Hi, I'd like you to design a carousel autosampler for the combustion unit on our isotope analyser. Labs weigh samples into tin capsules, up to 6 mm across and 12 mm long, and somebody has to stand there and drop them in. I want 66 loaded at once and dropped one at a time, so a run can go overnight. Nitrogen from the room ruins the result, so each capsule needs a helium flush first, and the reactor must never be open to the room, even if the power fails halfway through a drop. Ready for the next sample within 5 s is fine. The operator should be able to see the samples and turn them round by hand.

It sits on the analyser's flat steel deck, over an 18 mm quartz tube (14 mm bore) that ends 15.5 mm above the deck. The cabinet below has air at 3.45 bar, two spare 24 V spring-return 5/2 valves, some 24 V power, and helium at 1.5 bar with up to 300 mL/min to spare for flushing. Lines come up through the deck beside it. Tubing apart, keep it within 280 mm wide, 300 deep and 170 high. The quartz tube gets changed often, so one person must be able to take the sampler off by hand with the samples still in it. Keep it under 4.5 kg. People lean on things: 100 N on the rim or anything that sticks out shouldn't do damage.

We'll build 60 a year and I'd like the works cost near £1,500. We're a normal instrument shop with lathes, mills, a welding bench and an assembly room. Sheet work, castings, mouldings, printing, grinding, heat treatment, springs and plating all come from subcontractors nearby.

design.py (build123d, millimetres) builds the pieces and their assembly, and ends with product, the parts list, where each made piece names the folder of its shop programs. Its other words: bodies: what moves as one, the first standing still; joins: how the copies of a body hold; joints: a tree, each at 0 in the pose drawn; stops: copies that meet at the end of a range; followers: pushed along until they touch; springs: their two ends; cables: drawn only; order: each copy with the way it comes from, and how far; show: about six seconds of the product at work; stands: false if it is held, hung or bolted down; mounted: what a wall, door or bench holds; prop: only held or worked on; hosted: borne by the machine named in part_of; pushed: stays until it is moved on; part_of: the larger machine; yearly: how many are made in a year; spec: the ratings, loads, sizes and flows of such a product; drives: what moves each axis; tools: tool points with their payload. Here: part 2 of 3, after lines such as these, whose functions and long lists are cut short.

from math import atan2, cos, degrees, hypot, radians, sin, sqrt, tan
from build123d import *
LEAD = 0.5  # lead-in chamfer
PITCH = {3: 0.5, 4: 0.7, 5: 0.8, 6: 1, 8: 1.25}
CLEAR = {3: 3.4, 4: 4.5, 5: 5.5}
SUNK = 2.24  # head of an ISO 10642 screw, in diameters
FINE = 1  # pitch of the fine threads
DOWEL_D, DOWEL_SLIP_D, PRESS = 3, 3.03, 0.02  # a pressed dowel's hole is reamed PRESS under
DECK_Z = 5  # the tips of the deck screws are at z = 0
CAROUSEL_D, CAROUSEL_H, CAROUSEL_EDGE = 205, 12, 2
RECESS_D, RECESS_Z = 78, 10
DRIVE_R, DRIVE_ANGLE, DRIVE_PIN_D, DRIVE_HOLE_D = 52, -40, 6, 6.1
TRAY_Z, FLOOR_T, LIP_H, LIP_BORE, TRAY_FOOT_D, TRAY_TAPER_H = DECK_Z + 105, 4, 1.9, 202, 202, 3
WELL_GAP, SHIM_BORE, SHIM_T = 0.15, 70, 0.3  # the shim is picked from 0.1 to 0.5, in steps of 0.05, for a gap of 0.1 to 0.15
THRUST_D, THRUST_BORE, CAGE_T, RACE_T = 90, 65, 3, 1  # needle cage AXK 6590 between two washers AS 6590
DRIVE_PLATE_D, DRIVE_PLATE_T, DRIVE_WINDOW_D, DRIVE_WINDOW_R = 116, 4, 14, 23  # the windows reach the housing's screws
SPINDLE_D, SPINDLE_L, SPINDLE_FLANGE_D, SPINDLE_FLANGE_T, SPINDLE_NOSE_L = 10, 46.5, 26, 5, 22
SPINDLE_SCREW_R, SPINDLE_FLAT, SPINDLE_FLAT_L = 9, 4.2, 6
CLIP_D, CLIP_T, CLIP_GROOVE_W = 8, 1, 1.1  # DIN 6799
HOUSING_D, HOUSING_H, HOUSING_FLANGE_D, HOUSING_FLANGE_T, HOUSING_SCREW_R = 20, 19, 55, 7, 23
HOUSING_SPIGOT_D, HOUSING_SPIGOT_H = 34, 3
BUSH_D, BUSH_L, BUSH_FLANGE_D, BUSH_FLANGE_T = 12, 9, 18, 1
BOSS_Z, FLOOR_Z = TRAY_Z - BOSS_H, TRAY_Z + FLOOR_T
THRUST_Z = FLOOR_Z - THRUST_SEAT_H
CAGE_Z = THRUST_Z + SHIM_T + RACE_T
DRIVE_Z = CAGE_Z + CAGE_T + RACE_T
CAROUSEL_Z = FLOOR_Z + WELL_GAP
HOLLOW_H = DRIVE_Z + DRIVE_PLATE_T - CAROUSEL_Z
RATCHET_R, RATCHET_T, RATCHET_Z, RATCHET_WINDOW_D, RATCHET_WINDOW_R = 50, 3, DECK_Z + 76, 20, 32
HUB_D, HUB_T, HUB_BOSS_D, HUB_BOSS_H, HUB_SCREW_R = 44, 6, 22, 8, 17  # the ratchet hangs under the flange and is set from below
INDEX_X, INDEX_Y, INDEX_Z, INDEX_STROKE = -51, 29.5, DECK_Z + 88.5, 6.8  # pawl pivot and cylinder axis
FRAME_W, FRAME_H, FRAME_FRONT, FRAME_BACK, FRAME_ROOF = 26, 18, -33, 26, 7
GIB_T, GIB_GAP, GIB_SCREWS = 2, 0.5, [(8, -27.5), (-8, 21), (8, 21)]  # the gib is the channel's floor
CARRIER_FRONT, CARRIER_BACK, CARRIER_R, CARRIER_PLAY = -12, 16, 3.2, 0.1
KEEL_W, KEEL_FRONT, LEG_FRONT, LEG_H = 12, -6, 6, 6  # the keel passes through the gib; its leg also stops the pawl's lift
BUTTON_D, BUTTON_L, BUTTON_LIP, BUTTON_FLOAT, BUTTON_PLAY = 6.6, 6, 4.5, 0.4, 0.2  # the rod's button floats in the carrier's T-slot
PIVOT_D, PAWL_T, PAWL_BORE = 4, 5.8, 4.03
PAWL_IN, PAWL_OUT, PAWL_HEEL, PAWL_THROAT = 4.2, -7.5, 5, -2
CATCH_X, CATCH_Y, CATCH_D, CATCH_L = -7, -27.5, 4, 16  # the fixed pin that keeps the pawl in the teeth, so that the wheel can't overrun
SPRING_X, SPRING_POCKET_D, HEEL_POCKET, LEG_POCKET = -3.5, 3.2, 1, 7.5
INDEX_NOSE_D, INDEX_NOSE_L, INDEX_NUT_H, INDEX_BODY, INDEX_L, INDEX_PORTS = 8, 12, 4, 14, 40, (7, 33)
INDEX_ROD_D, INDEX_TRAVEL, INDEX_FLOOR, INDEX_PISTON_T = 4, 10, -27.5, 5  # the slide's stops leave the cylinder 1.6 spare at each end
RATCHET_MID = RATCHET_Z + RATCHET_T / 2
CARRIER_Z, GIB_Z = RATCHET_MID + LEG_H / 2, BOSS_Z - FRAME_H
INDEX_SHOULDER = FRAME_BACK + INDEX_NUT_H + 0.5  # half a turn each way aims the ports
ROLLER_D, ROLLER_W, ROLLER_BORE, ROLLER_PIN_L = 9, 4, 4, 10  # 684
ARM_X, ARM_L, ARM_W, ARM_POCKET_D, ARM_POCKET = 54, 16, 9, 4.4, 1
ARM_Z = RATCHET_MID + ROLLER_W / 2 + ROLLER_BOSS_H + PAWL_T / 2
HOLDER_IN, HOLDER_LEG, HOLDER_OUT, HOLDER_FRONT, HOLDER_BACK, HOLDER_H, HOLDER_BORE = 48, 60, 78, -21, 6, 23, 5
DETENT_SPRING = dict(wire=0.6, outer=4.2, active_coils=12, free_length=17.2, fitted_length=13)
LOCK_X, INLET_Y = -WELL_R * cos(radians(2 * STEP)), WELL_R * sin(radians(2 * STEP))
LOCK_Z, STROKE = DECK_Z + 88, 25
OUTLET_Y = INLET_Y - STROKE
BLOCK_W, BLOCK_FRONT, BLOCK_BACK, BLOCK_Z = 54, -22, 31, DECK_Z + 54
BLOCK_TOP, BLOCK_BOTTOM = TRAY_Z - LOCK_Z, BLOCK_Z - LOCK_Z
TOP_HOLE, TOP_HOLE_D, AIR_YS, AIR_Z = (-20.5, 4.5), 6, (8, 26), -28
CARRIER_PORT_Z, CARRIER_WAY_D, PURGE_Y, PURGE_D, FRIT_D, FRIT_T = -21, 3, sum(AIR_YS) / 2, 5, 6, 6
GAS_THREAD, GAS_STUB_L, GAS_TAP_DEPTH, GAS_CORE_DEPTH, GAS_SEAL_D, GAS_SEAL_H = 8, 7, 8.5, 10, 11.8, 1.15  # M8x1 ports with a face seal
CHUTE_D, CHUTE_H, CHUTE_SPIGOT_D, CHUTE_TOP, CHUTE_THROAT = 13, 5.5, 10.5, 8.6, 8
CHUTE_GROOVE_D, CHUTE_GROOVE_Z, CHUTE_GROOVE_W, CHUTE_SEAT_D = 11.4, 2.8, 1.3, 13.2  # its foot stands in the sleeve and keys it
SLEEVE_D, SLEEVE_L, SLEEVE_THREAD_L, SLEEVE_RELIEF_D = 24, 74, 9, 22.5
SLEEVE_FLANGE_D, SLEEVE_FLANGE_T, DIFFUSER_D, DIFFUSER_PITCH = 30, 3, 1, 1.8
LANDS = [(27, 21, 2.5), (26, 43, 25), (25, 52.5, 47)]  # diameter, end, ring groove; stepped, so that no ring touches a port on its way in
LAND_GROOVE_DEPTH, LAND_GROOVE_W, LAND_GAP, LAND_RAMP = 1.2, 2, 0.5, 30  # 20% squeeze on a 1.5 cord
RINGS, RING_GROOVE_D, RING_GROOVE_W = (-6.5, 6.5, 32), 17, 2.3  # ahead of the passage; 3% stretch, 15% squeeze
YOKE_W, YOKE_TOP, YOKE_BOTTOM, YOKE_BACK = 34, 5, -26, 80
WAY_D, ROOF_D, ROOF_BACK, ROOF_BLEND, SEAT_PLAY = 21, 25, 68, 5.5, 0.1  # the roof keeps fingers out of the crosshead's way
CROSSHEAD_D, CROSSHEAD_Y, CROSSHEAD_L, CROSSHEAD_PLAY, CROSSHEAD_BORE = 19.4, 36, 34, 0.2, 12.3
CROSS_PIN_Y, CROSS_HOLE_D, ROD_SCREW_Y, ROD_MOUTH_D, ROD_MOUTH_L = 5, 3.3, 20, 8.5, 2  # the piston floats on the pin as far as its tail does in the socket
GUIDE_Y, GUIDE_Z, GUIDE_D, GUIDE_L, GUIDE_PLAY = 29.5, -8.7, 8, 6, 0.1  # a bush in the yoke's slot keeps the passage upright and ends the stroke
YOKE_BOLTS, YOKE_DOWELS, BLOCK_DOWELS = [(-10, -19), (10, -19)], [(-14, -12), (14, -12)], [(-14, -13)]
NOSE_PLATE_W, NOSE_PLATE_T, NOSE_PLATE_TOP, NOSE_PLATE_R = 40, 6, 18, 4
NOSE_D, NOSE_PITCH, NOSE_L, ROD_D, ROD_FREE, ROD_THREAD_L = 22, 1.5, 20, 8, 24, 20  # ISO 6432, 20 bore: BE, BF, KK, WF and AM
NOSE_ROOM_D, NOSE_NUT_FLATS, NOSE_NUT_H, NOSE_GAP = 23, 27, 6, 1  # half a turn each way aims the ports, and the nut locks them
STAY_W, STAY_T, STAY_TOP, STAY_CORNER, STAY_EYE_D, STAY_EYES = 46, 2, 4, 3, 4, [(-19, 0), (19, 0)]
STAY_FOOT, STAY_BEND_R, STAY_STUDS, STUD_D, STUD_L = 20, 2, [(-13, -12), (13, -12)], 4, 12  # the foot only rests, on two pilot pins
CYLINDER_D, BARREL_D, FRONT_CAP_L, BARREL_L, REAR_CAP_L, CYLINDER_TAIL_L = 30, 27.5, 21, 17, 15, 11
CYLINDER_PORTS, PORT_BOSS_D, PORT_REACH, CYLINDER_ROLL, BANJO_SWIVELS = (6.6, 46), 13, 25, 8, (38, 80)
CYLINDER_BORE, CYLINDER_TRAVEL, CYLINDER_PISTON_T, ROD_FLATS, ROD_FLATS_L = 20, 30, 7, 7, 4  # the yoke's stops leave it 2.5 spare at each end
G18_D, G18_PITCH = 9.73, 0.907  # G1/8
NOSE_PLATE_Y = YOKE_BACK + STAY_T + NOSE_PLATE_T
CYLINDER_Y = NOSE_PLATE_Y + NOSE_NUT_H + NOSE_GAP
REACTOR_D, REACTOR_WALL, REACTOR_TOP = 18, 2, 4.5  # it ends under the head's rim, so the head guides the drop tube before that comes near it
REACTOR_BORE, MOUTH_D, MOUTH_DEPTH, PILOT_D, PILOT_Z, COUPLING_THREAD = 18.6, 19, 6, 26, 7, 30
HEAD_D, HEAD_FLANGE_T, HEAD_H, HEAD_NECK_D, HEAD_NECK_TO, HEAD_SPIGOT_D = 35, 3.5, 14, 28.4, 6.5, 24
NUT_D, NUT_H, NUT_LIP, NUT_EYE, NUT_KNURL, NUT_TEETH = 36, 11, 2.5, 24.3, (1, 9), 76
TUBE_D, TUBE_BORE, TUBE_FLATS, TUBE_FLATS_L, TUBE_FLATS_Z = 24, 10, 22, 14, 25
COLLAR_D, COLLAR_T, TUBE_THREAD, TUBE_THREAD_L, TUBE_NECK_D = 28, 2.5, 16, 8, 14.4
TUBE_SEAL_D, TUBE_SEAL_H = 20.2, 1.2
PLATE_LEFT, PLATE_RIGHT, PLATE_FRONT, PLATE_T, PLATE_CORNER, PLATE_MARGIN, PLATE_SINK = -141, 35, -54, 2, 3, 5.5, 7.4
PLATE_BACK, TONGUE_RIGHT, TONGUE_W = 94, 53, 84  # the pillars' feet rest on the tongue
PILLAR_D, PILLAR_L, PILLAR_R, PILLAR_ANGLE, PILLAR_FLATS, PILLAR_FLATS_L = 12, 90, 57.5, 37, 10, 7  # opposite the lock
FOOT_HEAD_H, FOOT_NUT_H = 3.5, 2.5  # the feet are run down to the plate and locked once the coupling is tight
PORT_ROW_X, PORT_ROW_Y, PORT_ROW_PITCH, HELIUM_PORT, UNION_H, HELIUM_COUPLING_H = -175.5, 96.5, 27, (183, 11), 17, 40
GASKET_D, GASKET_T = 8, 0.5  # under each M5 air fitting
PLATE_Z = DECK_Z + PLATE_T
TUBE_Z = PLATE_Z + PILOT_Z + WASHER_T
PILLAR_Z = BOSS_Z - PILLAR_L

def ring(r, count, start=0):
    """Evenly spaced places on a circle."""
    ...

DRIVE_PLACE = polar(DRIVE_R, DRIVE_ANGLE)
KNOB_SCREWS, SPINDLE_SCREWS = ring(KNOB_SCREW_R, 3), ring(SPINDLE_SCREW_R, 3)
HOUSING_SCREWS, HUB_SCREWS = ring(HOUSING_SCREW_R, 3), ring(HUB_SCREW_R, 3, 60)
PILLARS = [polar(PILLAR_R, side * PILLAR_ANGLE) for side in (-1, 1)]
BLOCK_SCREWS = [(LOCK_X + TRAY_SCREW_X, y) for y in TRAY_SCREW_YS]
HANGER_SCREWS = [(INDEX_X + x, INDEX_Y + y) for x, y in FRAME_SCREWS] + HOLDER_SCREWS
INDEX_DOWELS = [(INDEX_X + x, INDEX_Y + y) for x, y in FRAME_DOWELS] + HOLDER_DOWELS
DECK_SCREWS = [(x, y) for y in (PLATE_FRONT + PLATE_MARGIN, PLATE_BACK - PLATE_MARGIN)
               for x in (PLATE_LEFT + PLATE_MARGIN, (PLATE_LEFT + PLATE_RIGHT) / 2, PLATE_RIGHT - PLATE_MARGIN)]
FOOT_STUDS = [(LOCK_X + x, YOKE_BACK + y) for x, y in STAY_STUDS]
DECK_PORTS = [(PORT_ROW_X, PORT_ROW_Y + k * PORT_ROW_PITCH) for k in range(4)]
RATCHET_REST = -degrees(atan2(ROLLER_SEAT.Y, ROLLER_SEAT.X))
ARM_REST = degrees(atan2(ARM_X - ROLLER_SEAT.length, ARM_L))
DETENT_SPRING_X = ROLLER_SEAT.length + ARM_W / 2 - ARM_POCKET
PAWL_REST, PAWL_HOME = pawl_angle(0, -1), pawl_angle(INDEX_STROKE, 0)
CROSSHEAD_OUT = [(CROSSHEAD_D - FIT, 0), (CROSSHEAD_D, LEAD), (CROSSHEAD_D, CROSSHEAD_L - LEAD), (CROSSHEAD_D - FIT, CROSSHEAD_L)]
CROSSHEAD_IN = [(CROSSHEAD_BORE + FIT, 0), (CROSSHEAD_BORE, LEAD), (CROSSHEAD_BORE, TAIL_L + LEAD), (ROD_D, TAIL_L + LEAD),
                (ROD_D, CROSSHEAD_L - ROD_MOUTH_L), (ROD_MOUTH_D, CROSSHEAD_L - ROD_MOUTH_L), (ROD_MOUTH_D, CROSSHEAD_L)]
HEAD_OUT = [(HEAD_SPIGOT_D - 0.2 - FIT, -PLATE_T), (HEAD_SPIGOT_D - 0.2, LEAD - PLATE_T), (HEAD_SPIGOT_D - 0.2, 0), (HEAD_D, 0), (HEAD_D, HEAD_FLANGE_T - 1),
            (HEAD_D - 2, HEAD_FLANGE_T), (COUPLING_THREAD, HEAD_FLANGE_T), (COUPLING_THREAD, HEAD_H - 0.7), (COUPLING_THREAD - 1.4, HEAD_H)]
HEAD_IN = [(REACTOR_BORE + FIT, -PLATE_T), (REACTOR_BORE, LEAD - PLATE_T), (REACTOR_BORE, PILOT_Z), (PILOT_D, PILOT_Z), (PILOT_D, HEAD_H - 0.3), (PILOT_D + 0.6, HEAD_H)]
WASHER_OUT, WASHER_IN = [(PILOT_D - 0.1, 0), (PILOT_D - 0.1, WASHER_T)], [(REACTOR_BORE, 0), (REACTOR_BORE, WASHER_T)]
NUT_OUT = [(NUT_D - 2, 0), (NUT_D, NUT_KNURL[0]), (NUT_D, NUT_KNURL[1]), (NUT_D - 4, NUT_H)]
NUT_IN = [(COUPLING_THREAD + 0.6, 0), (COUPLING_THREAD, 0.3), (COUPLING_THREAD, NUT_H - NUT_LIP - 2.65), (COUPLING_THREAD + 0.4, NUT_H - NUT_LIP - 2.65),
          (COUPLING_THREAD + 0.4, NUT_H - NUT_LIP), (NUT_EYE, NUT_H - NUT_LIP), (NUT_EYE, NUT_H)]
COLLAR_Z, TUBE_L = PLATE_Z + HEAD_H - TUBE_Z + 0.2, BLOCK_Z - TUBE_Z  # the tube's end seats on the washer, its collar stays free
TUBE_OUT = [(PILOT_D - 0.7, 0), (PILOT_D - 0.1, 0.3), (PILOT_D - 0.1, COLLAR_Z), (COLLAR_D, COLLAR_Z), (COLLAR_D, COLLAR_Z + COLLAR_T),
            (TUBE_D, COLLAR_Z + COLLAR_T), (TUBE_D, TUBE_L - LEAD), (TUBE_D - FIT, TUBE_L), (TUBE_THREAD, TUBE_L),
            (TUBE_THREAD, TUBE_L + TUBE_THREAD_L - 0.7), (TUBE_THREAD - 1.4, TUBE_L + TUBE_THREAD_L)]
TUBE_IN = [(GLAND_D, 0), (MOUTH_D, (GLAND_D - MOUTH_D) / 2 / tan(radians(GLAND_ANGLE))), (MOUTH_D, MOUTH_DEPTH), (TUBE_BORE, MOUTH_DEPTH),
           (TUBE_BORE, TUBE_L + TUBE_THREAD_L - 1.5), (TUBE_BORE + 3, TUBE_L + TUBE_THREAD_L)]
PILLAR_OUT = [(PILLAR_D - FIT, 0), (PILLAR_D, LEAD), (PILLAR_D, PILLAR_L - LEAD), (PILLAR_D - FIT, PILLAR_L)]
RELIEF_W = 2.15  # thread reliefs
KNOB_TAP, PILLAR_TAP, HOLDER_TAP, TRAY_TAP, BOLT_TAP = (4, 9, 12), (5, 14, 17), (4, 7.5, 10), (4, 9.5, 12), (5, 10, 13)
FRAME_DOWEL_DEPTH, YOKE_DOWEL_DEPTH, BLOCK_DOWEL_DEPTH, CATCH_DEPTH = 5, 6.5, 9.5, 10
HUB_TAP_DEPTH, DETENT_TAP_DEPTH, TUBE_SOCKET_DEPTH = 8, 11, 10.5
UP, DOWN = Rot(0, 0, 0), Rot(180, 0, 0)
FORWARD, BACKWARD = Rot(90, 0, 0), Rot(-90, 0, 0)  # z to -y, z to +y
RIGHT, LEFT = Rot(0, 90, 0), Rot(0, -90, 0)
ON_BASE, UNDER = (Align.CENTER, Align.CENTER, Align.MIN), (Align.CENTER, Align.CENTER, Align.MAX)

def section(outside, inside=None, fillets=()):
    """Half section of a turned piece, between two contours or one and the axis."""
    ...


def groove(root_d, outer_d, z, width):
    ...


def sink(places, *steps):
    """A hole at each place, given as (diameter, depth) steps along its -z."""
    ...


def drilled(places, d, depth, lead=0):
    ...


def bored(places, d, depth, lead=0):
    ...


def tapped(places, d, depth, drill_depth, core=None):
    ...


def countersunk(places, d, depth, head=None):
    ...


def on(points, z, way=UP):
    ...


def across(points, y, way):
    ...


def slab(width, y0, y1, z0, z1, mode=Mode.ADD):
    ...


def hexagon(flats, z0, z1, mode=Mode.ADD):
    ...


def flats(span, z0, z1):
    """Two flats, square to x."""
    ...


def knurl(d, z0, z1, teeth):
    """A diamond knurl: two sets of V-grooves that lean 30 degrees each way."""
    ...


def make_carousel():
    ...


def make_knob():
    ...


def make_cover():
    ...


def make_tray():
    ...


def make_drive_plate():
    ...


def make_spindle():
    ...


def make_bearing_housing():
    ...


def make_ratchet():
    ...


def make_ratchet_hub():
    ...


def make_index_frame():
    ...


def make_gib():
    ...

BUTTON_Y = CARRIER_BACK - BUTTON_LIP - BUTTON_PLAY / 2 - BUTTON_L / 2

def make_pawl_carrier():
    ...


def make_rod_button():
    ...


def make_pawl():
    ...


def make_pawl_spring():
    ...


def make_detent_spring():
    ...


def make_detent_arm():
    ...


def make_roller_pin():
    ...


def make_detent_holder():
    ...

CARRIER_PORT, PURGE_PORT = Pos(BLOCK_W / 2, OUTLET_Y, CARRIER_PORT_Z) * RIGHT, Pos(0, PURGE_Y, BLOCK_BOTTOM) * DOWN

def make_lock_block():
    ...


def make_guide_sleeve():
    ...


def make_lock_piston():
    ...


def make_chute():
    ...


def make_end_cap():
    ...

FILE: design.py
def make_crosshead():
    with BuildPart() as part:
        revolve(section(CROSSHEAD_OUT, CROSSHEAD_IN), Axis.Z)  # M8 for the rod; it follows the piston into the sleeve without touching
        with Locations((0, -GUIDE_Z, GUIDE_Y - GUIDE_D / 2 - 1)):
            Box(CROSSHEAD_D, CROSSHEAD_D, CROSSHEAD_L, align=(Align.CENTER, Align.MIN, Align.MIN), mode=Mode.SUBTRACT)
        bored(across([(0, GUIDE_Y)], -GUIDE_Z, BACKWARD), 4, -GUIDE_Z)  # M4, carries the guide bush
        bored(across([(0, ROD_SCREW_Y)], -CROSSHEAD_D / 2, FORWARD), 4, CROSSHEAD_D / 2)  # M4, locks the rod
        bored(across([(0, CROSS_PIN_Y)], -CROSSHEAD_D / 2, FORWARD), DOWEL_D - PRESS, CROSSHEAD_D, 0.3)
    return part.part


YOKE_L, SEAT_L, ROOF_END = YOKE_BACK - BLOCK_BACK, SLEEVE_FLANGE_T + SEAT_PLAY, ROOF_BACK - BLOCK_BACK


def yoke_outline():
    with BuildSketch() as sketch:
        with Locations((0, (YOKE_TOP + YOKE_BOTTOM) / 2)):
            Rectangle(YOKE_W, YOKE_TOP - YOKE_BOTTOM)
        Circle(ROOF_D / 2)
        fillet(sketch.vertices().filter_by_position(Axis.X, -ROOF_D / 2, ROOF_D / 2).filter_by_position(Axis.Y, 1, YOKE_TOP + 1), ROOF_BLEND)
    return sketch.sketch


def guide_slot():
    with BuildSketch() as sketch:
        with Locations((0, CROSSHEAD_Y + GUIDE_Y - STROKE / 2 - BLOCK_BACK)):
            SlotOverall(STROKE + GUIDE_D, GUIDE_D + GUIDE_PLAY, rotation=90)
    return sketch.sketch


def make_yoke():
    with BuildPart() as part:
        extrude(Plane.XZ * yoke_outline(), YOKE_L, dir=(0, 1, 0))
        slab(YOKE_W, 0, SEAT_L, YOKE_TOP, ROOF_D, Mode.SUBTRACT)
        slab(YOKE_W, ROOF_END, YOKE_L, YOKE_TOP, ROOF_D, Mode.SUBTRACT)
        sink([FORWARD], (SLEEVE_FLANGE_D, 0), (SLEEVE_FLANGE_D, SEAT_L), (WAY_D, SEAT_L), (WAY_D, ROOF_END), (NOSE_ROOM_D, ROOF_END), (NOSE_ROOM_D, YOKE_L))
        extrude(guide_slot(), YOKE_BOTTOM, mode=Mode.SUBTRACT)
        bored(across(YOKE_BOLTS, YOKE_L, BACKWARD), CLEAR[5], YOKE_L)
        drilled(across(YOKE_DOWELS, YOKE_L, BACKWARD) + across(BLOCK_DOWELS, 0, FORWARD), DOWEL_D - PRESS, YOKE_DOWEL_DEPTH, 0.3)
    return part.part


def nose_plate_outline():
    with BuildSketch() as sketch:
        with Locations((0, (NOSE_PLATE_TOP + YOKE_BOTTOM) / 2)):
            RectangleRounded(NOSE_PLATE_W, NOSE_PLATE_TOP - YOKE_BOTTOM, NOSE_PLATE_R)
    return sketch.sketch


def make_nose_plate():
    with BuildPart() as part:
        extrude(nose_plate_outline(), -NOSE_PLATE_T)
        bored(on([(0, 0)], 0), NOSE_D, NOSE_PLATE_T)  # M22x1.5
        bored(on(YOKE_BOLTS, 0), CLEAR[5], NOSE_PLATE_T)
        bored(on(YOKE_DOWELS, 0), DOWEL_SLIP_D, NOSE_PLATE_T, 0.3)
    return part.part


STAY_BOTTOM = PLATE_Z - LOCK_Z
# Bolts and dowels pass with 0.7 to spare each way: the stay is clamped with its foot down on the plate.
STAY_HOLES = [(p, STAY_EYE_D) for p in STAY_EYES] + [(p, 6.4) for p in YOKE_BOLTS] + [(p, 4.4) for p in YOKE_DOWELS]


def make_stay():
    with BuildPart() as part:
        with BuildSketch(Plane.YZ) as side:
            Polygon((0, STAY_TOP), (0, STAY_BOTTOM + STAY_T), (-STAY_FOOT, STAY_BOTTOM + STAY_T), (-STAY_FOOT, STAY_BOTTOM),
                    (STAY_T, STAY_BOTTOM), (STAY_T, STAY_TOP), align=None)
            fillet(side.vertices().sort_by_distance((0, STAY_BOTTOM + STAY_T))[0], STAY_BEND_R)
            fillet(side.vertices().sort_by_distance((STAY_T, STAY_BOTTOM))[0], STAY_BEND_R + STAY_T)
        extrude(amount=STAY_W / 2, both=True)
        fillet(part.edges().filter_by(Axis.Y).group_by(Axis.Z)[-1] + part.edges().filter_by(Axis.Z).group_by(Axis.Y)[0], STAY_CORNER)
        with BuildSketch(Plane.XZ):
            Circle(NOSE_ROOM_D / 2)
            Rectangle(NOSE_ROOM_D, STAY_TOP, align=(Align.CENTER, Align.MIN))
            for place, d in STAY_HOLES:
                with Locations(place):
                    Circle(d / 2)
        extrude(amount=-STAY_T, mode=Mode.SUBTRACT)
        bored(on(STAY_STUDS, STAY_BOTTOM + STAY_T), STUD_D + 1, STAY_T)
    return part.part


# ---- reactor coupling and supports
def make_drop_tube():
    with BuildPart() as part:
        revolve(section(TUBE_OUT, TUBE_IN), Axis.Z)  # M16x1 on top, socket for the 18 mm reactor tube below
        groove(TUBE_NECK_D, TUBE_THREAD, TUBE_L, RELIEF_W)
        flats(TUBE_FLATS, TUBE_FLATS_Z - TUBE_FLATS_L / 2, TUBE_FLATS_Z + TUBE_FLATS_L / 2)  # for the spanner only: they may stop at any angle
    return part.part


def make_coupling_nut():
    with BuildPart() as part:
        revolve(section(NUT_OUT, NUT_IN), Axis.Z)  # M30x1
        knurl(NUT_D, *NUT_KNURL, NUT_TEETH)
    return part.part


def make_seal_washer():
    with BuildPart() as part:
        revolve(section(WASHER_OUT, WASHER_IN), Axis.Z)
    return part.part


def make_reactor_head():
    with BuildPart() as part:
        revolve(section(HEAD_OUT, HEAD_IN), Axis.Z)  # M30x1; passes an 18 mm reactor tube
        groove(HEAD_NECK_D, COUPLING_THREAD, HEAD_FLANGE_T, HEAD_NECK_TO - HEAD_FLANGE_T)
    return part.part


def make_pillar():
    with BuildPart() as part:
        revolve(section(PILLAR_OUT), Axis.Z)
        flats(PILLAR_FLATS, 0, PILLAR_FLATS_L)
        tapped([DOWN, Pos(0, 0, PILLAR_L)], *PILLAR_TAP)
    return part.part


def plate_outline():
    with BuildSketch() as sketch:
        with Locations(((PLATE_LEFT + PLATE_RIGHT) / 2, (PLATE_FRONT + PLATE_BACK) / 2)):
            Rectangle(PLATE_RIGHT - PLATE_LEFT, PLATE_BACK - PLATE_FRONT)
        Rectangle(TONGUE_RIGHT, TONGUE_W, align=(Align.MIN, Align.CENTER))
        fillet(sketch.vertices(), PLATE_CORNER)
    return sketch.sketch


def make_deck_plate():
    with BuildPart() as part:
        extrude(plate_outline(), PLATE_T)
        bored(on([(LOCK_X, OUTLET_Y)], PLATE_T), HEAD_SPIGOT_D, PLATE_T)
        countersunk(on(DECK_SCREWS, PLATE_T), 4, PLATE_T, PLATE_SINK)
        bored(on(FOOT_STUDS, PLATE_T), STUD_D, PLATE_T)  # for the pilot pins
    return part.part


# ---- standard parts
def shank(d, length):
    return [(0.8 * d, -length), (d, 0.1 * d - length)]


def make_sunk_screw(d, length):
    with BuildPart() as part:
        revolve(section([*shank(d, length), (d, (1 - SUNK) * d / 2), (SUNK * d, 0)]), Axis.Z)
        hexagon({3: 2, 4: 2.5, 5: 3}[d], -0.44 * d, 0, Mode.SUBTRACT)
    return part.part


def make_cap_screw(d, length):
    head = 1.5 * d + 1
    with BuildPart() as part:
        revolve(section([*shank(d, length), (d, 0), (head, 0), (head, 0.9 * d), (0.9 * head, d)]), Axis.Z)
        hexagon(d - 1, 0.45 * d, d, Mode.SUBTRACT)
    return part.part


def chamfered_hexagon(span, height):
    hexagon(span, 0, height)
    revolve(section([(span, 0), (1.16 * span, 0.06 * span), (1.16 * span, height - 0.06 * span), (span, height)]), Axis.Z, mode=Mode.INTERSECT)


def make_foot_screw():
    with BuildPart() as part:
        chamfered_hexagon(8, FOOT_HEAD_H)
        revolve(section([*shank(5, 16), (5, 0)]), Axis.Z)
    return part.part


def make_ratchet_screw():
    with BuildPart() as part:
        revolve(section([*shank(4, 8), (4, 0), (7.6, 0), (7.6, 0.4), (6.4, 1.3), (3.4, 2.2)]), Axis.Z)
        hexagon(2.5, 0.9, 2.2, Mode.SUBTRACT)
    return part.part


def make_set_screw(d, length):
    with BuildPart() as part:
        revolve(section([*shank(d, length), (d, 0)]), Axis.Z)
        hexagon(d / 2, -0.39 * length, 0, Mode.SUBTRACT)
    return part.part


def make_deck_screw():
    with BuildPart() as part:
        revolve(section([*shank(4, 7), (4, -1.7), (8.4, 0.5), (8.4, 0.8), (7.6, 1)]), Axis.Z)
        with BuildSketch(Plane.XY.offset(1)):
            Rectangle(4.4, 1)
            Rectangle(1, 4.4)
        extrude(amount=-2, mode=Mode.SUBTRACT)
    return part.part


def make_pivot_screw():
    with BuildPart() as part:
        revolve(section([*shank(3, LEG_H + 5), (3, -LEG_H), (PIVOT_D - 0.02, -LEG_H), (PIVOT_D - 0.02, 0), (7, 0), (7, 2.7), (6.4, 3)]), Axis.Z)
        hexagon(2, 1, 3, Mode.SUBTRACT)
    return part.part


def make_nut(d, span, height):
    with BuildPart() as part:
        chamfered_hexagon(span, height)
        Hole(d / 2)
    return part.part


def make_dowel(d, length):
    with BuildPart() as part:
        revolve(section([(0.8 * d, 0), (d, 0.1 * d), (d, length - 0.1 * d), (0.8 * d, length)]), Axis.Z)
    return part.part


def make_pilot_pin():
    with BuildPart() as part:
        revolve(section([(STUD_D, 0), (STUD_D, STUD_L - 3), (STUD_D / 2, STUD_L)]), Axis.Z)
    return part.part


def make_clip():
    with BuildPart() as part:
        with BuildSketch():
            Circle(CLIP_D)
            Circle(CLIP_D / 2, mode=Mode.SUBTRACT)
            Polygon((0, 3.3), (0, -3.3), (4, -3.3), (9, -4.5), (9, 4.5), (4, 3.3), align=None, mode=Mode.SUBTRACT)
        extrude(amount=CLIP_T)
    return part.part


def make_o_ring(bore, cord):
    with BuildPart() as part:
        Torus((bore + cord) / 2, cord / 2)
    return part.part


def make_roller_outer():
    with BuildPart() as part:
        revolve(section([(ROLLER_D - 0.3, 0), (ROLLER_D, 0.15), (ROLLER_D, ROLLER_W - 0.15), (ROLLER_D - 0.3, ROLLER_W)]), Axis.Z)
        Hole(2.95)
    return part.part


def make_bush():
    with BuildPart() as part:
        revolve(section([(BUSH_D - 0.6, BUSH_FLANGE_T - BUSH_L), (BUSH_D, BUSH_FLANGE_T - BUSH_L + 0.5), (BUSH_D, 0),
                         (BUSH_FLANGE_D, 0), (BUSH_FLANGE_D, BUSH_FLANGE_T)]), Axis.Z)
        Hole(SPINDLE_D / 2)
    return part.part


def make_flat_ring(bore, d, height):
    with BuildPart() as part:
        Cylinder(d / 2, height, align=ON_BASE)
        Hole(bore / 2)
    return part.part


def make_frit():
    with BuildPart() as part:
        Cylinder(FRIT_D / 2, FRIT_T, align=ON_BASE)
        with Locations((0, 0), *ring(1.4, 6, 30)):
            Hole(0.4)
    return part.part


# ---- bought air and gas units; z points out of the face that each fitting is screwed to
def cylinder_port(z):
    """A G1/8 boss on the lock cylinder's left."""
    with Locations(Pos(-PORT_REACH, 0, z) * LEFT):
        Cylinder(PORT_BOSS_D / 2, PORT_REACH - CYLINDER_BORE / 2 - 1, align=UNDER)
    sink([Pos(-PORT_REACH, 0, z) * LEFT], (G18_D, 0), (G18_D, 7.5), (3, 7.5), (3, PORT_REACH))


CYLINDER_FLOOR, ROD_OUT = 1 - CYLINDER_PORTS[1], (CYLINDER_TRAVEL - STROKE) / 2
CYLINDER_ROOF, ROD_THREAD_Z = CYLINDER_FLOOR + CYLINDER_PISTON_T + CYLINDER_TRAVEL, ROD_FREE + ROD_OUT


def make_cylinder_front():
    # The bought cylinders and fittings are drawn without their own seals and needles
    with BuildPart() as part:
        revolve(section([(CYLINDER_D - 1, -FRONT_CAP_L), (CYLINDER_D, 0.5 - FRONT_CAP_L), (CYLINDER_D, 0),
                         (NOSE_D, 0), (NOSE_D, NOSE_L - 0.7), (NOSE_D - 1.4, NOSE_L)],
                        [(CYLINDER_BORE, -FRONT_CAP_L), (CYLINDER_BORE, CYLINDER_ROOF), (ROD_D + 3, CYLINDER_ROOF), (ROD_D + 3, -4),
                         (ROD_D + 0.05, -4), (ROD_D + 0.05, NOSE_L - 2), (ROD_D + 3, NOSE_L - 2), (ROD_D + 3, NOSE_L)]), Axis.Z)
        with Locations(*[(0, side * (CYLINDER_D / 2 + 1), 0) for side in (-1, 1)]):  # spanner flats
            Box(CYLINDER_D, 6, 7.5, align=UNDER, mode=Mode.SUBTRACT)
        cylinder_port(-CYLINDER_PORTS[0])
    return part.part


def make_cylinder_barrel():
    with BuildPart() as part:
        with Locations((0, 0, -FRONT_CAP_L)):
            Cylinder(BARREL_D / 2, BARREL_L, align=UNDER)
        Hole(CYLINDER_BORE / 2)
    return part.part


def make_cylinder_rear():
    front = -FRONT_CAP_L - BARREL_L
    back = front - REAR_CAP_L
    with BuildPart() as part:
        revolve(section([(NOSE_D - 5, back - CYLINDER_TAIL_L), (NOSE_D - 2, back - CYLINDER_TAIL_L + 1.5), (NOSE_D - 2, back),
                         (CYLINDER_D - 2, back), (CYLINDER_D, back + 1), (CYLINDER_D, front - 0.5), (CYLINDER_D - 1, front)]), Axis.Z)
        sink([Pos(0, 0, front)], (CYLINDER_BORE, 0), (CYLINDER_BORE, front - CYLINDER_FLOOR), (8, front - CYLINDER_FLOOR), (8, front - CYLINDER_FLOOR + 5))
        with Locations(*[Rot(0, 0, a) * Pos(CYLINDER_D / 2, 0, back) for a in (38, 218)]):  # wrench notches
            Box(6, 6, 3, align=ON_BASE, mode=Mode.SUBTRACT)
        cylinder_port(-CYLINDER_PORTS[1])
    return part.part


def make_cylinder_rod():
    back, tip = CYLINDER_FLOOR + ROD_OUT, ROD_THREAD_Z + ROD_THREAD_L
    with BuildPart() as part:
        revolve(section([(CYLINDER_BORE - 0.05, back), (CYLINDER_BORE - 0.05, back + CYLINDER_PISTON_T), (ROD_D, back + CYLINDER_PISTON_T),
                         (ROD_D, tip - 0.7), (ROD_D - 1.4, tip)]), Axis.Z)
        flats(ROD_FLATS, ROD_THREAD_Z - ROD_FLATS_L, ROD_THREAD_Z)
    return part.part


INDEX_ROOF, INDEX_TIP = INDEX_FLOOR + INDEX_PISTON_T + INDEX_TRAVEL, INDEX_SHOULDER - BUTTON_Y + BUTTON_L / 2


def make_index_cylinder():
    with BuildPart() as part:
        with BuildSketch():
            RectangleRounded(INDEX_BODY, INDEX_BODY, 1.5)
        extrude(amount=-INDEX_L)
        Cylinder(INDEX_NOSE_D / 2, INDEX_NOSE_L, align=ON_BASE)
        revolve(section([(10, INDEX_FLOOR), (10, INDEX_ROOF), (INDEX_ROD_D + 0.05, INDEX_ROOF), (INDEX_ROD_D + 0.05, INDEX_NOSE_L)]), Axis.Z, mode=Mode.SUBTRACT)
        bored([Pos(INDEX_BODY / 2, 0, -z) * RIGHT for z in INDEX_PORTS], 5, 4)  # M5
    return part.part


def make_index_rod():
    back = INDEX_FLOOR + (INDEX_TRAVEL - INDEX_STROKE) / 2
    with BuildPart() as part:
        revolve(section([(9.95, back), (9.95, back + INDEX_PISTON_T), (INDEX_ROD_D, back + INDEX_PISTON_T),
                         (INDEX_ROD_D, INDEX_TIP - 0.4), (INDEX_ROD_D - 0.8, INDEX_TIP)]), Axis.Z)
        flats(3.2, INDEX_TIP - BUTTON_L - 5, INDEX_TIP - BUTTON_L - 2)
    return part.part


BANJO_D, BANJO_L, SOCKET_AT, SOCKET_D, SOCKET_L = 13.5, 11, 5.5, 9, 20


def make_throttle_banjo():
    with BuildPart() as part:
        Cylinder(BANJO_D / 2, BANJO_L, align=ON_BASE)
        socket = Pos(0, 0, SOCKET_AT) * BACKWARD
        with Locations(socket):
            Cylinder(SOCKET_D / 2 - 1, SOCKET_L, align=ON_BASE)
        with Locations(socket * Pos(0, 0, 9)):
            Cylinder(SOCKET_D / 2, SOCKET_L - 11, align=ON_BASE)
        with Locations(socket * Pos(0, 0, SOCKET_L)):  # release collar
            Cylinder(SOCKET_D / 2 - 0.3, 1, align=UNDER)
        sink([socket * Pos(0, 0, SOCKET_L)], (4.1, 0), (4.1, 12), (2.5, 12), (2.5, SOCKET_L))
        Hole(4)
    return part.part


def make_throttle_stem():
    with BuildPart() as part:
        revolve(section([(G18_D - 1.4, -6), (G18_D, -5.3), (G18_D, 0), (8, 0), (8, BANJO_L + 3), (5, BANJO_L + 3),
                         (5, BANJO_L + 5), (3, BANJO_L + 5), (3, BANJO_L + 8.5)]), Axis.Z)
        hexagon(12, BANJO_L, BANJO_L + 3.5)
        hexagon(4, BANJO_L + 8.5, BANJO_L + 10)  # the knob is moulded over it
        bored([Pos(0, 0, -6) * DOWN], 3, SOCKET_AT + 7.5)
        bored([Pos(0, 4, SOCKET_AT) * BACKWARD], 2.5, 4)
    return part.part


def make_throttle_knob():
    with BuildPart() as part:
        revolve(section([(8, BANJO_L + 7), (8, BANJO_L + 10.7), (6.4, BANJO_L + 11.5)]), Axis.Z)
        with BuildSketch(Plane.XY.offset(BANJO_L + 7)):  # finger ribs
            with PolarLocations(4.1, 16):
                Circle(0.45)
        extrude(amount=4.5, mode=Mode.SUBTRACT)
        bored([Pos(0, 0, BANJO_L + 7) * DOWN], 3, 1.5)
        hexagon(4, BANJO_L + 8.5, BANJO_L + 10, Mode.SUBTRACT)
    return part.part


SMALL_SOCKET_AT, SMALL_SOCKET_L = 6, 16


def make_index_throttle():
    with BuildPart() as part:
        revolve(section([(4, -3.5), (5, -3), (5, 0), (9.6, 0), (9.6, 11), (3, 11), (3, 17), (5, 17), (5, 21)]), Axis.Z)
        hexagon(8, 11, 14)
        socket = Pos(0, 0, SMALL_SOCKET_AT) * BACKWARD
        with Locations(socket):
            Cylinder(4.2, SMALL_SOCKET_L, align=ON_BASE)
        sink([socket * Pos(0, 0, SMALL_SOCKET_L)], (3.3, 0), (3.3, 10), (2, 10), (2, SMALL_SOCKET_L))
        bored([Pos(0, 0, -3.5) * DOWN], 2, SMALL_SOCKET_AT + 4.5)
    return part.part


PUSH_IN_L = 13
M5_STUB = [(4, -3.5), (5, -3), (5, 0)]


def make_gasket():
    with BuildPart() as part:
        Cylinder(GASKET_D / 2, GASKET_T, align=UNDER)
        Hole(2.5)
    return part.part


def make_push_in():
    with BuildPart() as part:
        revolve(section([*M5_STUB, (8, 0), (8, PUSH_IN_L - 2), (6, PUSH_IN_L - 2), (6, PUSH_IN_L - 1), (7.6, PUSH_IN_L - 1), (7.6, PUSH_IN_L)]), Axis.Z)
        hexagon(8, 0, 7)
        sink([Pos(0, 0, PUSH_IN_L)], (3.3, 0), (3.3, 10), (2, 10), (2, PUSH_IN_L + 4))
    return part.part


GAS_BANJO_D, GAS_BANJO_L, GAS_BRANCH_AT, GAS_BRANCH_L, GAS_HEAD_H, GAS_L, GAS_BORE = 14, 10, 5, 16, 4, 24, 1.7


def make_gas_banjo():
    """The swivel of the tee and of the needle valve: it is aimed, then the stem is tightened. The branch points along y."""
    branch = Plane(Pos(0, 0, GAS_BRANCH_AT) * BACKWARD)
    with BuildPart() as part:
        Cylinder(GAS_BANJO_D / 2, GAS_BANJO_L, align=ON_BASE)
        with Locations(branch):
            Cylinder(2.6, GAS_BRANCH_L, align=ON_BASE)
        with BuildSketch(branch.offset(GAS_BRANCH_L)) as nut:
            RegularPolygon(4, 6, major_radius=False)
        extrude(nut.sketch, -6)
        bored([Location(branch.offset(GAS_BRANCH_L))], GAS_BORE, GAS_BRANCH_L)
        Hole(GAS_THREAD / 2)
    return part.part


def gas_stem():
    """The hollow bolt that the tee and the needle valve share; gas reaches the banjo by a groove all round."""
    revolve(section([(GAS_THREAD - 1.4, -GAS_STUB_L), (GAS_THREAD, 0.7 - GAS_STUB_L), (GAS_THREAD, GAS_BANJO_L)]), Axis.Z)
    groove(GAS_THREAD - 2, GAS_THREAD, GAS_BRANCH_AT - 1.5, 3)
    hexagon(12, GAS_BANJO_L, GAS_BANJO_L + GAS_HEAD_H)
    bored([Pos(0, 0, -GAS_STUB_L) * DOWN], CARRIER_WAY_D, GAS_STUB_L + GAS_BRANCH_AT + 2)
    bored([Pos(0, GAS_THREAD / 2, GAS_BRANCH_AT) * BACKWARD], GAS_BORE, GAS_THREAD / 2)


def make_helium_tee():
    with BuildPart() as part:
        gas_stem()
        with Locations((0, 0, GAS_BANJO_L)):
            Cylinder(2.6, GAS_L - GAS_BANJO_L, align=ON_BASE)
        hexagon(8, GAS_L - 6, GAS_L)
        Hole(GAS_BORE / 2)
    return part.part


def make_purge_valve():
    with BuildPart() as part:
        gas_stem()
        revolve(section([(3, GAS_BANJO_L), (3, GAS_L - 5), (8, GAS_L - 5), (8, GAS_L - 0.5), (7, GAS_L)]), Axis.Z)
    return part.part


NON_RETURN_L, NON_RETURN_STUB = 22, 4


def make_non_return_valve():
    """Drawn open, without its poppet and spring; its stub goes into the needle valve's branch."""
    with BuildPart() as part:
        revolve(section([(GAS_BORE, -NON_RETURN_STUB), (GAS_BORE, 0), (5, 0), (8, 1.5), (8, NON_RETURN_L - 8),
                         (5.2, NON_RETURN_L - 8), (5.2, NON_RETURN_L)]), Axis.Z)
        hexagon(8, NON_RETURN_L - 6, NON_RETURN_L)
        Hole(0.5)
        bored([Pos(0, 0, NON_RETURN_L)], GAS_BORE, 6)
    return part.part


def make_helium_coupling():
    # drawn coupled, without the tail that lies in the cabinet; the sleeve is drawn down by hand and the upper half lifts off with the tube
    with BuildPart() as part:
        revolve(section([(10, 0), (10, 7), (14, 8), (14, 21), (13, 22), (9, 22), (9, HELIUM_COUPLING_H - 1), (8.6, HELIUM_COUPLING_H)]), Axis.Z)
        hexagon(12.7, 0, 3.5)
        hexagon(11.1, HELIUM_COUPLING_H - 11, HELIUM_COUPLING_H - 3)
        Hole(GAS_BORE / 2)
    return part.part


def make_union(tube):
    # bulkhead union, without the tail that lies in the cabinet
    with BuildPart() as part:
        hexagon(12.7, 0, 3.5)
        hexagon(11.1, 6, 13.5)
        revolve(section([(14.6, 0), (14.6, 3), (12.7, 3.5), (11.1, 6), (12.8, 6.6), (12.8, 12.9), (11.1, 13.5)]), Axis.Z, mode=Mode.INTERSECT)
        revolve(section([(7.9, 0), (7.9, 13), (10.6, 13), (10.6, UNION_H - 1), (8.6, UNION_H)]), Axis.Z)
        Hole(tube / 2 + 0.05)
    return part.part


def make_reactor_tube():
    with BuildPart() as part:  # the analyser's quartz tube, cut off at the deck
        Cylinder(REACTOR_D / 2, TUBE_Z + REACTOR_TOP - DECK_Z, align=ON_BASE)
        Hole(REACTOR_D / 2 - REACTOR_WALL)
        chamfer(part.edges().group_by(Axis.Z)[-1].sort_by(SortBy.RADIUS)[-1], LEAD)
    return part.part


def make_grommet():
    # without the lip that lies in the cabinet
    with BuildPart() as part:
        revolve(section([(13, 0), (13, 2), (4.1, 2)], [(4.1, 0)], [((13, 2), 1.5)]), Axis.Z)
    return part.part


# ---- where the units stand
LOCK = Pos(LOCK_X, 0, LOCK_Z)
INDEX = Pos(INDEX_X, INDEX_Y, 0)
LOCK_CYLINDER = LOCK * Pos(0, CYLINDER_Y, 0) * FORWARD * Rot(0, 0, CYLINDER_ROLL)
INDEX_CYLINDER = INDEX * Pos(0, INDEX_SHOULDER, INDEX_Z) * FORWARD
SLEEVE = LOCK * Pos(0, BLOCK_BACK, 0) * FORWARD
PISTON = LOCK * Pos(0, INLET_Y, 0) * FORWARD
CROSSHEAD = LOCK * Pos(0, CROSSHEAD_Y, 0)
GUIDE = CROSSHEAD * Pos(0, GUIDE_Y, GUIDE_Z) * DOWN
RATCHET = Pos(0, 0, RATCHET_Z) * Rot(0, 0, RATCHET_REST)

ARM = Pos(ARM_X, -ARM_L, ARM_Z) * Rot(0, 0, ARM_REST)
ROLLER = ARM * Pos(0, ARM_L, RATCHET_MID - ROLLER_W / 2 - ARM_Z)
OUTLET = Pos(LOCK_X, OUTLET_Y, 0)
THROTTLES = [LOCK_CYLINDER * Pos(-PORT_REACH, 0, -z) * LEFT * Rot(0, 0, swivel) for z, swivel in zip(CYLINDER_PORTS, BANJO_SWIVELS)]
SEATED = Pos(0, 0, GASKET_T)
INDEX_THROTTLES = [INDEX_CYLINDER * Pos(INDEX_BODY / 2, 0, -z) * RIGHT * SEATED * Rot(0, 0, 180) for z in INDEX_PORTS]
CONNECTORS = [LOCK * Pos(-BLOCK_W / 2, y, AIR_Z) * LEFT * SEATED for y in AIR_YS]
PUSH_INS = [LOCK * Pos(BLOCK_W / 2, y, AIR_Z) * RIGHT * SEATED for y in AIR_YS]
TEE, PURGE_VALVE = LOCK * CARRIER_PORT * Rot(0, 0, -90), LOCK * PURGE_PORT * Rot(0, 0, -90)
NON_RETURN = PURGE_VALVE * Pos(0, GAS_BRANCH_L, GAS_BRANCH_AT) * BACKWARD
SLEEVE_SEALS = [SLEEVE * Pos(0, 0, z + LAND_GROOVE_W / 2) for _, _, z in LANDS]
YOKE_PINS = across(YOKE_DOWELS, NOSE_PLATE_Y, FORWARD) + across(BLOCK_DOWELS, BLOCK_BACK - STAY_T - NOSE_PLATE_T, BACKWARD)
SPRING_Y = INDEX_Y + PAWL_HEEL - HEEL_POCKET
DETENT_SCREW_X = DETENT_SPRING_X + DETENT_SPRING["fitted_length"] + 14
STOP_Y = INDEX_Y + CARRIER_FRONT - INDEX_STROKE

if __name__ == "__main__":
    deck_screw, pillar, bush, piston_ring = make_deck_screw(), make_pillar(), make_bush(), make_o_ring(16.5, 1.78)
    m3x8, m4x10, m4x12, m4x14, m5x16 = (make_sunk_screw(*size) for size in ((3, 8), (4, 10), (4, 12), (4, 14), (5, 16)))
    foot_stud, foot_screw, foot_nut, pivot = make_pilot_pin(), make_foot_screw(), make_nut(5, 8, FOOT_NUT_H), make_pivot_screw()
    bolt, yoke_dowel, index_dowel, ratchet_screw = make_cap_screw(5, 65), make_dowel(3, 14), make_dowel(3, 10), make_ratchet_screw()
    banjo, stem, throttle_knob, index_throttle = make_throttle_banjo(), make_throttle_stem(), make_throttle_knob(), make_index_throttle()
    push_in, union, grommet, gasket = make_push_in(), make_union(3.2), make_grommet(), make_gasket()
    race, gas_seal = make_flat_ring(THRUST_BORE, THRUST_D, RACE_T), make_o_ring(GAS_THREAD, 1.5)
    assembly = Compound(children=[
        Pos(0, 0, DECK_Z) * make_deck_plate(),  # Deck plate-1
        *[p * deck_screw for p in on(DECK_SCREWS, PLATE_Z)],  # Deck screw
        *[p * foot_stud for p in on(FOOT_STUDS, DECK_Z)],  # Foot stud
        *[p * pillar for p in on(PILLARS, PILLAR_Z)],  # Pillar
        *[p * foot_screw for p in on(PILLARS, PLATE_Z + FOOT_HEAD_H, DOWN)],  # Foot screw
        *[p * foot_nut for p in on(PILLARS, PILLAR_Z - FOOT_NUT_H)],  # Foot nut
        LOCK * Pos(0, YOKE_BACK, 0) * make_stay(),  # Stay-1
        OUTLET * Pos(0, 0, PLATE_Z) * make_reactor_head(),  # Reactor head-1
        OUTLET * Pos(0, 0, PLATE_Z + PILOT_Z) * make_seal_washer(),  # Seal washer-1
        OUTLET * Pos(0, 0, TUBE_Z + 1.05) * make_o_ring(REACTOR_D, 2.5),  # Reactor seal-1
        OUTLET * Pos(0, 0, DECK_Z) * make_reactor_tube(),  # Reactor tube-1
        OUTLET * Pos(0, 0, TUBE_Z) * make_drop_tube(),  # Drop tube-1
        OUTLET * Pos(0, 0, TUBE_Z + COLLAR_Z + COLLAR_T + NUT_LIP - NUT_H) * make_coupling_nut(),  # Coupling nut-1
        OUTLET * Pos(0, 0, BLOCK_Z + TUBE_SEAL_H / 2) * make_o_ring(16, 1.5),  # Drop tube seal-1
        LOCK * make_lock_block(),  # Lock block-1
        PURGE_VALVE * Pos(0, 0, -GAS_STUB_L - FRIT_T) * make_frit(),  # Frit-1
        SLEEVE * make_guide_sleeve(),  # Guide sleeve-1
        SLEEVE_SEALS[0] * make_o_ring(24, 1.5),  # Rear sleeve seal-1
        SLEEVE_SEALS[1] * make_o_ring(23, 1.5),  # Middle sleeve seal-1
        SLEEVE_SEALS[2] * make_o_ring(22, 1.5),  # Front sleeve seal-1
        LOCK * Pos(0, BLOCK_FRONT, 0) * FORWARD * make_end_cap(),  # End cap-1
        Pos(LOCK_X, INLET_Y, TRAY_Z - CHUTE_H) * make_chute(),  # Chute-1
        Pos(LOCK_X, INLET_Y, TRAY_Z - CHUTE_H + CHUTE_GROOVE_Z + CHUTE_GROOVE_W / 2) * make_o_ring(11.5, 1),  # Chute seal-1
        PISTON * make_lock_piston(),  # Lock piston-1
        *[PISTON * Pos(0, 0, z) * piston_ring for z in RINGS],  # Piston ring
        CROSSHEAD * BACKWARD * make_crosshead(),  # Crosshead-1
        CROSSHEAD * Pos(0, CROSS_PIN_Y, 9) * DOWN * make_dowel(3, 18),  # Cross pin-1
        CROSSHEAD * Pos(0, ROD_SCREW_Y, ROD_D / 2 + 5) * make_set_screw(4, 5),  # Rod screw-1
        GUIDE * make_flat_ring(4.2, GUIDE_D, GUIDE_L),  # Guide bush-1
        GUIDE * Pos(0, 0, GUIDE_L) * make_cap_screw(4, 10),  # Guide screw-1
        LOCK * Pos(0, BLOCK_BACK, 0) * make_yoke(),  # Yoke-1
        *[LOCK * p * yoke_dowel for p in YOKE_PINS],  # Yoke dowel
        LOCK * Pos(0, YOKE_BACK + STAY_T, 0) * FORWARD * make_nose_plate(),  # Nose plate-1
        *[LOCK * p * bolt for p in across(YOKE_BOLTS, NOSE_PLATE_Y, BACKWARD)],  # Yoke bolt
        LOCK * Pos(0, NOSE_PLATE_Y, 0) * BACKWARD * make_nut(NOSE_D, NOSE_NUT_FLATS, NOSE_NUT_H),  # Nose nut-1
        LOCK_CYLINDER * make_cylinder_front(),  # Lock cylinder front-1
        LOCK_CYLINDER * make_cylinder_barrel(),  # Lock cylinder barrel-1
        LOCK_CYLINDER * make_cylinder_rear(),  # Lock cylinder rear-1
        LOCK_CYLINDER * make_cylinder_rod(),  # Lock cylinder rod-1
        *[p * banjo for p in THROTTLES],  # Throttle banjo
        *[p * stem for p in THROTTLES],  # Throttle stem
        *[p * throttle_knob for p in THROTTLES],  # Throttle knob
        *[p * push_in for p in (*CONNECTORS, *PUSH_INS)],  # Push-in fitting
        TEE * make_helium_tee(),  # Helium tee-1
        TEE * make_gas_banjo(),  # Tee banjo-1
        PURGE_VALVE * make_purge_valve(),  # Purge valve-1
        PURGE_VALVE * make_gas_banjo(),  # Valve banjo-1
        NON_RETURN * make_non_return_valve(),  # Non-return valve-1
        *[p * Pos(0, 0, -GAS_SEAL_H / 2) * gas_seal for p in (TEE, PURGE_VALVE)],  # Banjo seal
        *[p * gasket for p in (*CONNECTORS, *PUSH_INS, *INDEX_THROTTLES)],  # Port gasket
        Pos(0, 0, TRAY_Z) * make_tray(),  # Tray-1
        *[p * m4x12 for p in on(BLOCK_SCREWS, FLOOR_Z)],  # Tray screw
        *[p * m5x16 for p in on(PILLARS, FLOOR_Z)],  # Pillar screw
        Pos(0, 0, BOSS_Z) * make_bearing_housing(),  # Bearing housing-1
        *[p * m4x10 for p in on(HOUSING_SCREWS, THRUST_Z)],  # Housing screw
        Pos(0, 0, BOSS_Z + HOUSING_SPIGOT_H) * bush,  # Bush-1
        Pos(0, 0, BOSS_Z - HOUSING_H) * DOWN * bush,  # Bush-2
        Pos(0, 0, THRUST_Z) * make_flat_ring(SHIM_BORE, THRUST_D, SHIM_T),  # Shim-1
        *[Pos(0, 0, z) * race for z in (CAGE_Z - RACE_T, CAGE_Z + CAGE_T)],  # Thrust washer
        Pos(0, 0, CAGE_Z) * make_flat_ring(THRUST_BORE, THRUST_D, CAGE_T),  # Needle cage-1
        Pos(0, 0, DRIVE_Z) * make_spindle(),  # Spindle-1
        Pos(0, 0, DRIVE_Z) * make_drive_plate(),  # Drive plate-1
        *[p * m3x8 for p in on(SPINDLE_SCREWS, DRIVE_Z + DRIVE_PLATE_T)],  # Drive screw
        Pos(*DRIVE_PLACE, DRIVE_Z) * make_dowel(DRIVE_PIN_D, 10),  # Drive dowel-1
        RATCHET * make_ratchet(),  # Ratchet-1
        Pos(0, 0, RATCHET_Z) * make_ratchet_hub(),  # Ratchet hub-1
        *[p * ratchet_screw for p in on(HUB_SCREWS, RATCHET_Z, DOWN)],  # Ratchet screw
        Pos(SPINDLE_FLAT + 6, 0, RATCHET_Z - HUB_BOSS_H / 2) * RIGHT * make_set_screw(4, 6),  # Hub screw-1
        Pos(0, 0, RATCHET_Z - HUB_BOSS_H - CLIP_T) * make_clip(),  # Clip-1
        INDEX * Pos(0, 0, BOSS_Z) * make_index_frame(),  # Index frame-1
        INDEX * Pos(0, 0, GIB_Z - GIB_T) * make_gib(),  # Gib-1
        *[INDEX * p * m3x8 for p in on(GIB_SCREWS, GIB_Z - GIB_T, DOWN)],  # Gib screw
        INDEX * Pos(CATCH_X, CATCH_Y, RATCHET_MID - PAWL_T / 2) * make_dowel(CATCH_D, CATCH_L),  # Catch pin-1
        *[p * index_dowel for p in on(INDEX_DOWELS, BOSS_Z - FRAME_DOWEL_DEPTH + 0.5)],  # Index dowel
        *[p * m4x14 for p in on(HANGER_SCREWS, FLOOR_Z)],  # Hanger screw
        INDEX_CYLINDER * make_index_cylinder(),  # Index cylinder-1
        INDEX_CYLINDER * make_index_rod(),  # Index cylinder rod-1
        INDEX * Pos(0, FRAME_BACK, INDEX_Z) * BACKWARD * make_nut(INDEX_NOSE_D, 13, INDEX_NUT_H),  # Index nut-1
        INDEX_CYLINDER * Pos(0, 0, INDEX_TIP - BUTTON_L) * make_rod_button(),  # Rod button-1
        *[p * index_throttle for p in INDEX_THROTTLES],  # Index throttle
        INDEX * Pos(0, 0, CARRIER_Z) * make_pawl_carrier(),  # Pawl carrier-1
        INDEX * Pos(0, 0, RATCHET_MID) * Rot(0, 0, PAWL_REST) * make_pawl(),  # Pawl-1
        INDEX * Pos(0, 0, CARRIER_Z - LEG_H) * DOWN * pivot,  # Pawl pivot-1
        Pos(INDEX_X + SPRING_X, SPRING_Y, RATCHET_MID) * BACKWARD * make_pawl_spring(),  # Pawl spring-1
        Pos(INDEX_X, STOP_Y - 20, INDEX_Z) * FORWARD * make_set_screw(4, 20),  # Stop screw-1
        Pos(INDEX_X, INDEX_Y + FRAME_FRONT, INDEX_Z) * FORWARD * make_nut(4, 7, 2),  # Stop nut-1
        Pos(0, 0, BOSS_Z) * make_detent_holder(),  # Detent holder-1
        ARM * make_detent_arm(),  # Detent arm-1
        Pos(ARM_X, -ARM_L, ARM_Z - LEG_H / 2) * DOWN * pivot,  # Pawl pivot-2
        ROLLER * make_roller_pin(),  # Roller pin-1
        ROLLER * make_flat_ring(ROLLER_BORE, 5.6, ROLLER_W),  # Roller inner ring-1
        ROLLER * make_roller_outer(),  # Roller outer ring-1
        Pos(DETENT_SPRING_X, 0, ARM_Z) * RIGHT * make_detent_spring(),  # Detent spring-1
        Pos(DETENT_SCREW_X, 0, ARM_Z) * RIGHT * make_set_screw(6, 14),  # Detent screw-1
        Pos(HOLDER_OUT, 0, ARM_Z) * RIGHT * make_nut(6, 10, 3),  # Detent nut-1
        Pos(0, 0, CAROUSEL_Z) * make_carousel(),  # Carousel-1
        Pos(0, 0, CAROUSEL_Z + RECESS_Z) * make_knob(),  # Knob-1
        *[p * m4x12 for p in on(KNOB_SCREWS, CAROUSEL_Z + HOLLOW_H, DOWN)],  # Knob screw
        Pos(0, 0, CAROUSEL_Z + CAROUSEL_H) * make_cover(),  # Cover-1
        *[p * union for p in on(DECK_PORTS[:2], DECK_Z)],  # Air union
        *[p * grommet for p in on(DECK_PORTS[2:], DECK_Z)],  # Grommet
        Pos(*HELIUM_PORT, DECK_Z) * make_helium_coupling(),  # Helium coupling-1
    ])


# ---- the product
ALUMINIUM, STAINLESS, CLEAR_ANODISED = "aluminium 6061-T6", "stainless steel 303", "#dcdcda anodised aluminium"
LOCK_UNIT = "double-acting air cylinder, 20 bore x 30 stroke, ISO 6432 nose M22x1.5 and rod M8, G1/8, 10 bar"
INDEX_UNIT = "double-acting pin air cylinder, 10 bore x 10 stroke, nose M8x1, rod M4, M5, 7 bar"
TEE_UNIT = "banjo run tee with FKM seals, M8x1 to two 1/16 inch tubes"
VALVE_UNIT = "banjo needle valve with FKM seals, M8x1 to 1/16 inch tube, 0 to 300 mL/min"
THRUST_UNIT = "needle roller thrust bearing AXK 6590 with two washers AS 6590, lightly oiled"
THROTTLE_UNIT = "one-way air throttle, swivel elbow G1/8 to 4 mm tube"
BLUE, RED = "#2f9be0 plastic", "#d8202f plastic"


def made(name, material, finish, *threads):
    return {name: {"folder": name.lower().replace(" ", "_"), "material": material, "finish": finish, **({"threads": list(threads)} if threads else {})}}


def unit(name, material, finish, grams, *threads):
    return {"bought": name, "material": material, "finish": finish, "grams": grams, **({"threads": list(threads)} if threads else {})}


def seal(size):
    return {"bought": f"ORING {size}", "material": "rubber FKM", "finish": "black rubber"}


def thread(male, d, pitch, start, end):
    start, end = (p if isinstance(p, tuple) else (0, 0, p) for p in (start, end))
    return {"male": male, "d": d, "pitch": pitch, "from": list(start), "to": list(end)}


def copies(name, count):
    return [f"{name}-{k + 1}" for k in range(count)]


def put(what, way, travel, **more):
    return {"put": [what] if isinstance(what, str) else what, "from": list(way), "travel": travel, **more}


def mouth(place, z=0, y=0):
    """A tube's end at a fitting, and the way out of it."""
    at = place * Pos(0, y, z) * (BACKWARD if y else UP)
    return at.position, Plane(at).z_dir


def line(d, finish, start, between, end):
    """A tube from one mouth to another, through points whose heights count from the deck."""
    points = [start[0], *(Vector(x, y, DECK_Z + z) for x, y, z in between), end[0]]
    ways = [start[1], *(((b - a).normalized() + (c - b).normalized()).normalized() for a, b, c in zip(points, points[1:], points[2:])), -end[1]]
    return {"d": d, "finish": finish, "through": [["frame", [round(v, 2) for v in p], [round(v, 3) for v in w]] for p, w in zip(points, ways)]}


def flow(medium, bar, inlet, outlet, bore, **more):
    return {"of": medium, "bar": bar, "in": list(inlet.position), "out": list(outlet.position), "bore": bore, **more}


X, Y, Z, NEG_X, NEG_Y, NEG_Z = (1, 0, 0), (0, 1, 0), (0, 0, 1), (-1, 0, 0), (0, -1, 0), (0, 0, -1)
M5_MALE, GAS_MALE = thread(True, 5, PITCH[5], 0, -3.5), thread(True, GAS_THREAD, FINE, 0, -GAS_STUB_L)
DECK = on(DECK_PORTS, DECK_Z)
LOCK_CYLINDER_COPIES = ["Lock cylinder front-1", "Lock cylinder barrel-1", "Lock cylinder rear-1", "Lock cylinder rod-1"]

product = {
    "name": "66-place pneumatic carousel autosampler",
    "yearly": 60,
    "part_of": "stable isotope analyser's combustion unit",
    "pieces": {
        **made("Carousel", ALUMINIUM, CLEAR_ANODISED),
        **made("Knob", ALUMINIUM, CLEAR_ANODISED),
        **made("Cover", "acrylic", "#5a3520 clear"),
        **made("Tray", ALUMINIUM, CLEAR_ANODISED),
        **made("Drive plate", ALUMINIUM, CLEAR_ANODISED),
        **made("Spindle", STAINLESS, "stainless steel"),
        **made("Bearing housing", ALUMINIUM, CLEAR_ANODISED),
        **made("Ratchet", "stainless steel 420", "stainless steel"),
        **made("Ratchet hub", ALUMINIUM, CLEAR_ANODISED),
        **made("Index frame", ALUMINIUM, CLEAR_ANODISED),
        **made("Gib", "stainless steel 304", "stainless steel"),
        **made("Rod button", STAINLESS, "stainless steel"),
        **made("Pawl carrier", "brass C360", "brass"),
        **made("Pawl", "stainless steel 420", "stainless steel"),
        **made("Pawl spring", "stainless steel 304", "stainless steel"),
        **made("Detent holder", ALUMINIUM, CLEAR_ANODISED,
               thread(False, 6, PITCH[6], (HOLDER_OUT, 0, ARM_Z - BOSS_Z), (HOLDER_OUT - DETENT_TAP_DEPTH, 0, ARM_Z - BOSS_Z))),
        **made("Detent arm", "brass C360", "brass"),
        **made("Roller pin", STAINLESS, "stainless steel"),
        **made("Detent spring", "stainless steel 304", "stainless steel"),
        **made("Lock block", ALUMINIUM, "#1b1c20 anodised aluminium",
               thread(False, TUBE_THREAD, FINE, (0, OUTLET_Y, BLOCK_BOTTOM + TUBE_SEAL_H), (0, OUTLET_Y, BLOCK_BOTTOM + TUBE_THREAD_L + 1))),
        **made("Guide sleeve", STAINLESS, "stainless steel", thread(True, SLEEVE_D, FINE, SLEEVE_L - SLEEVE_THREAD_L, SLEEVE_L)),
        **made("Lock piston", "phosphor bronze", "bronze"),
        **made("Chute", STAINLESS, "stainless steel"),
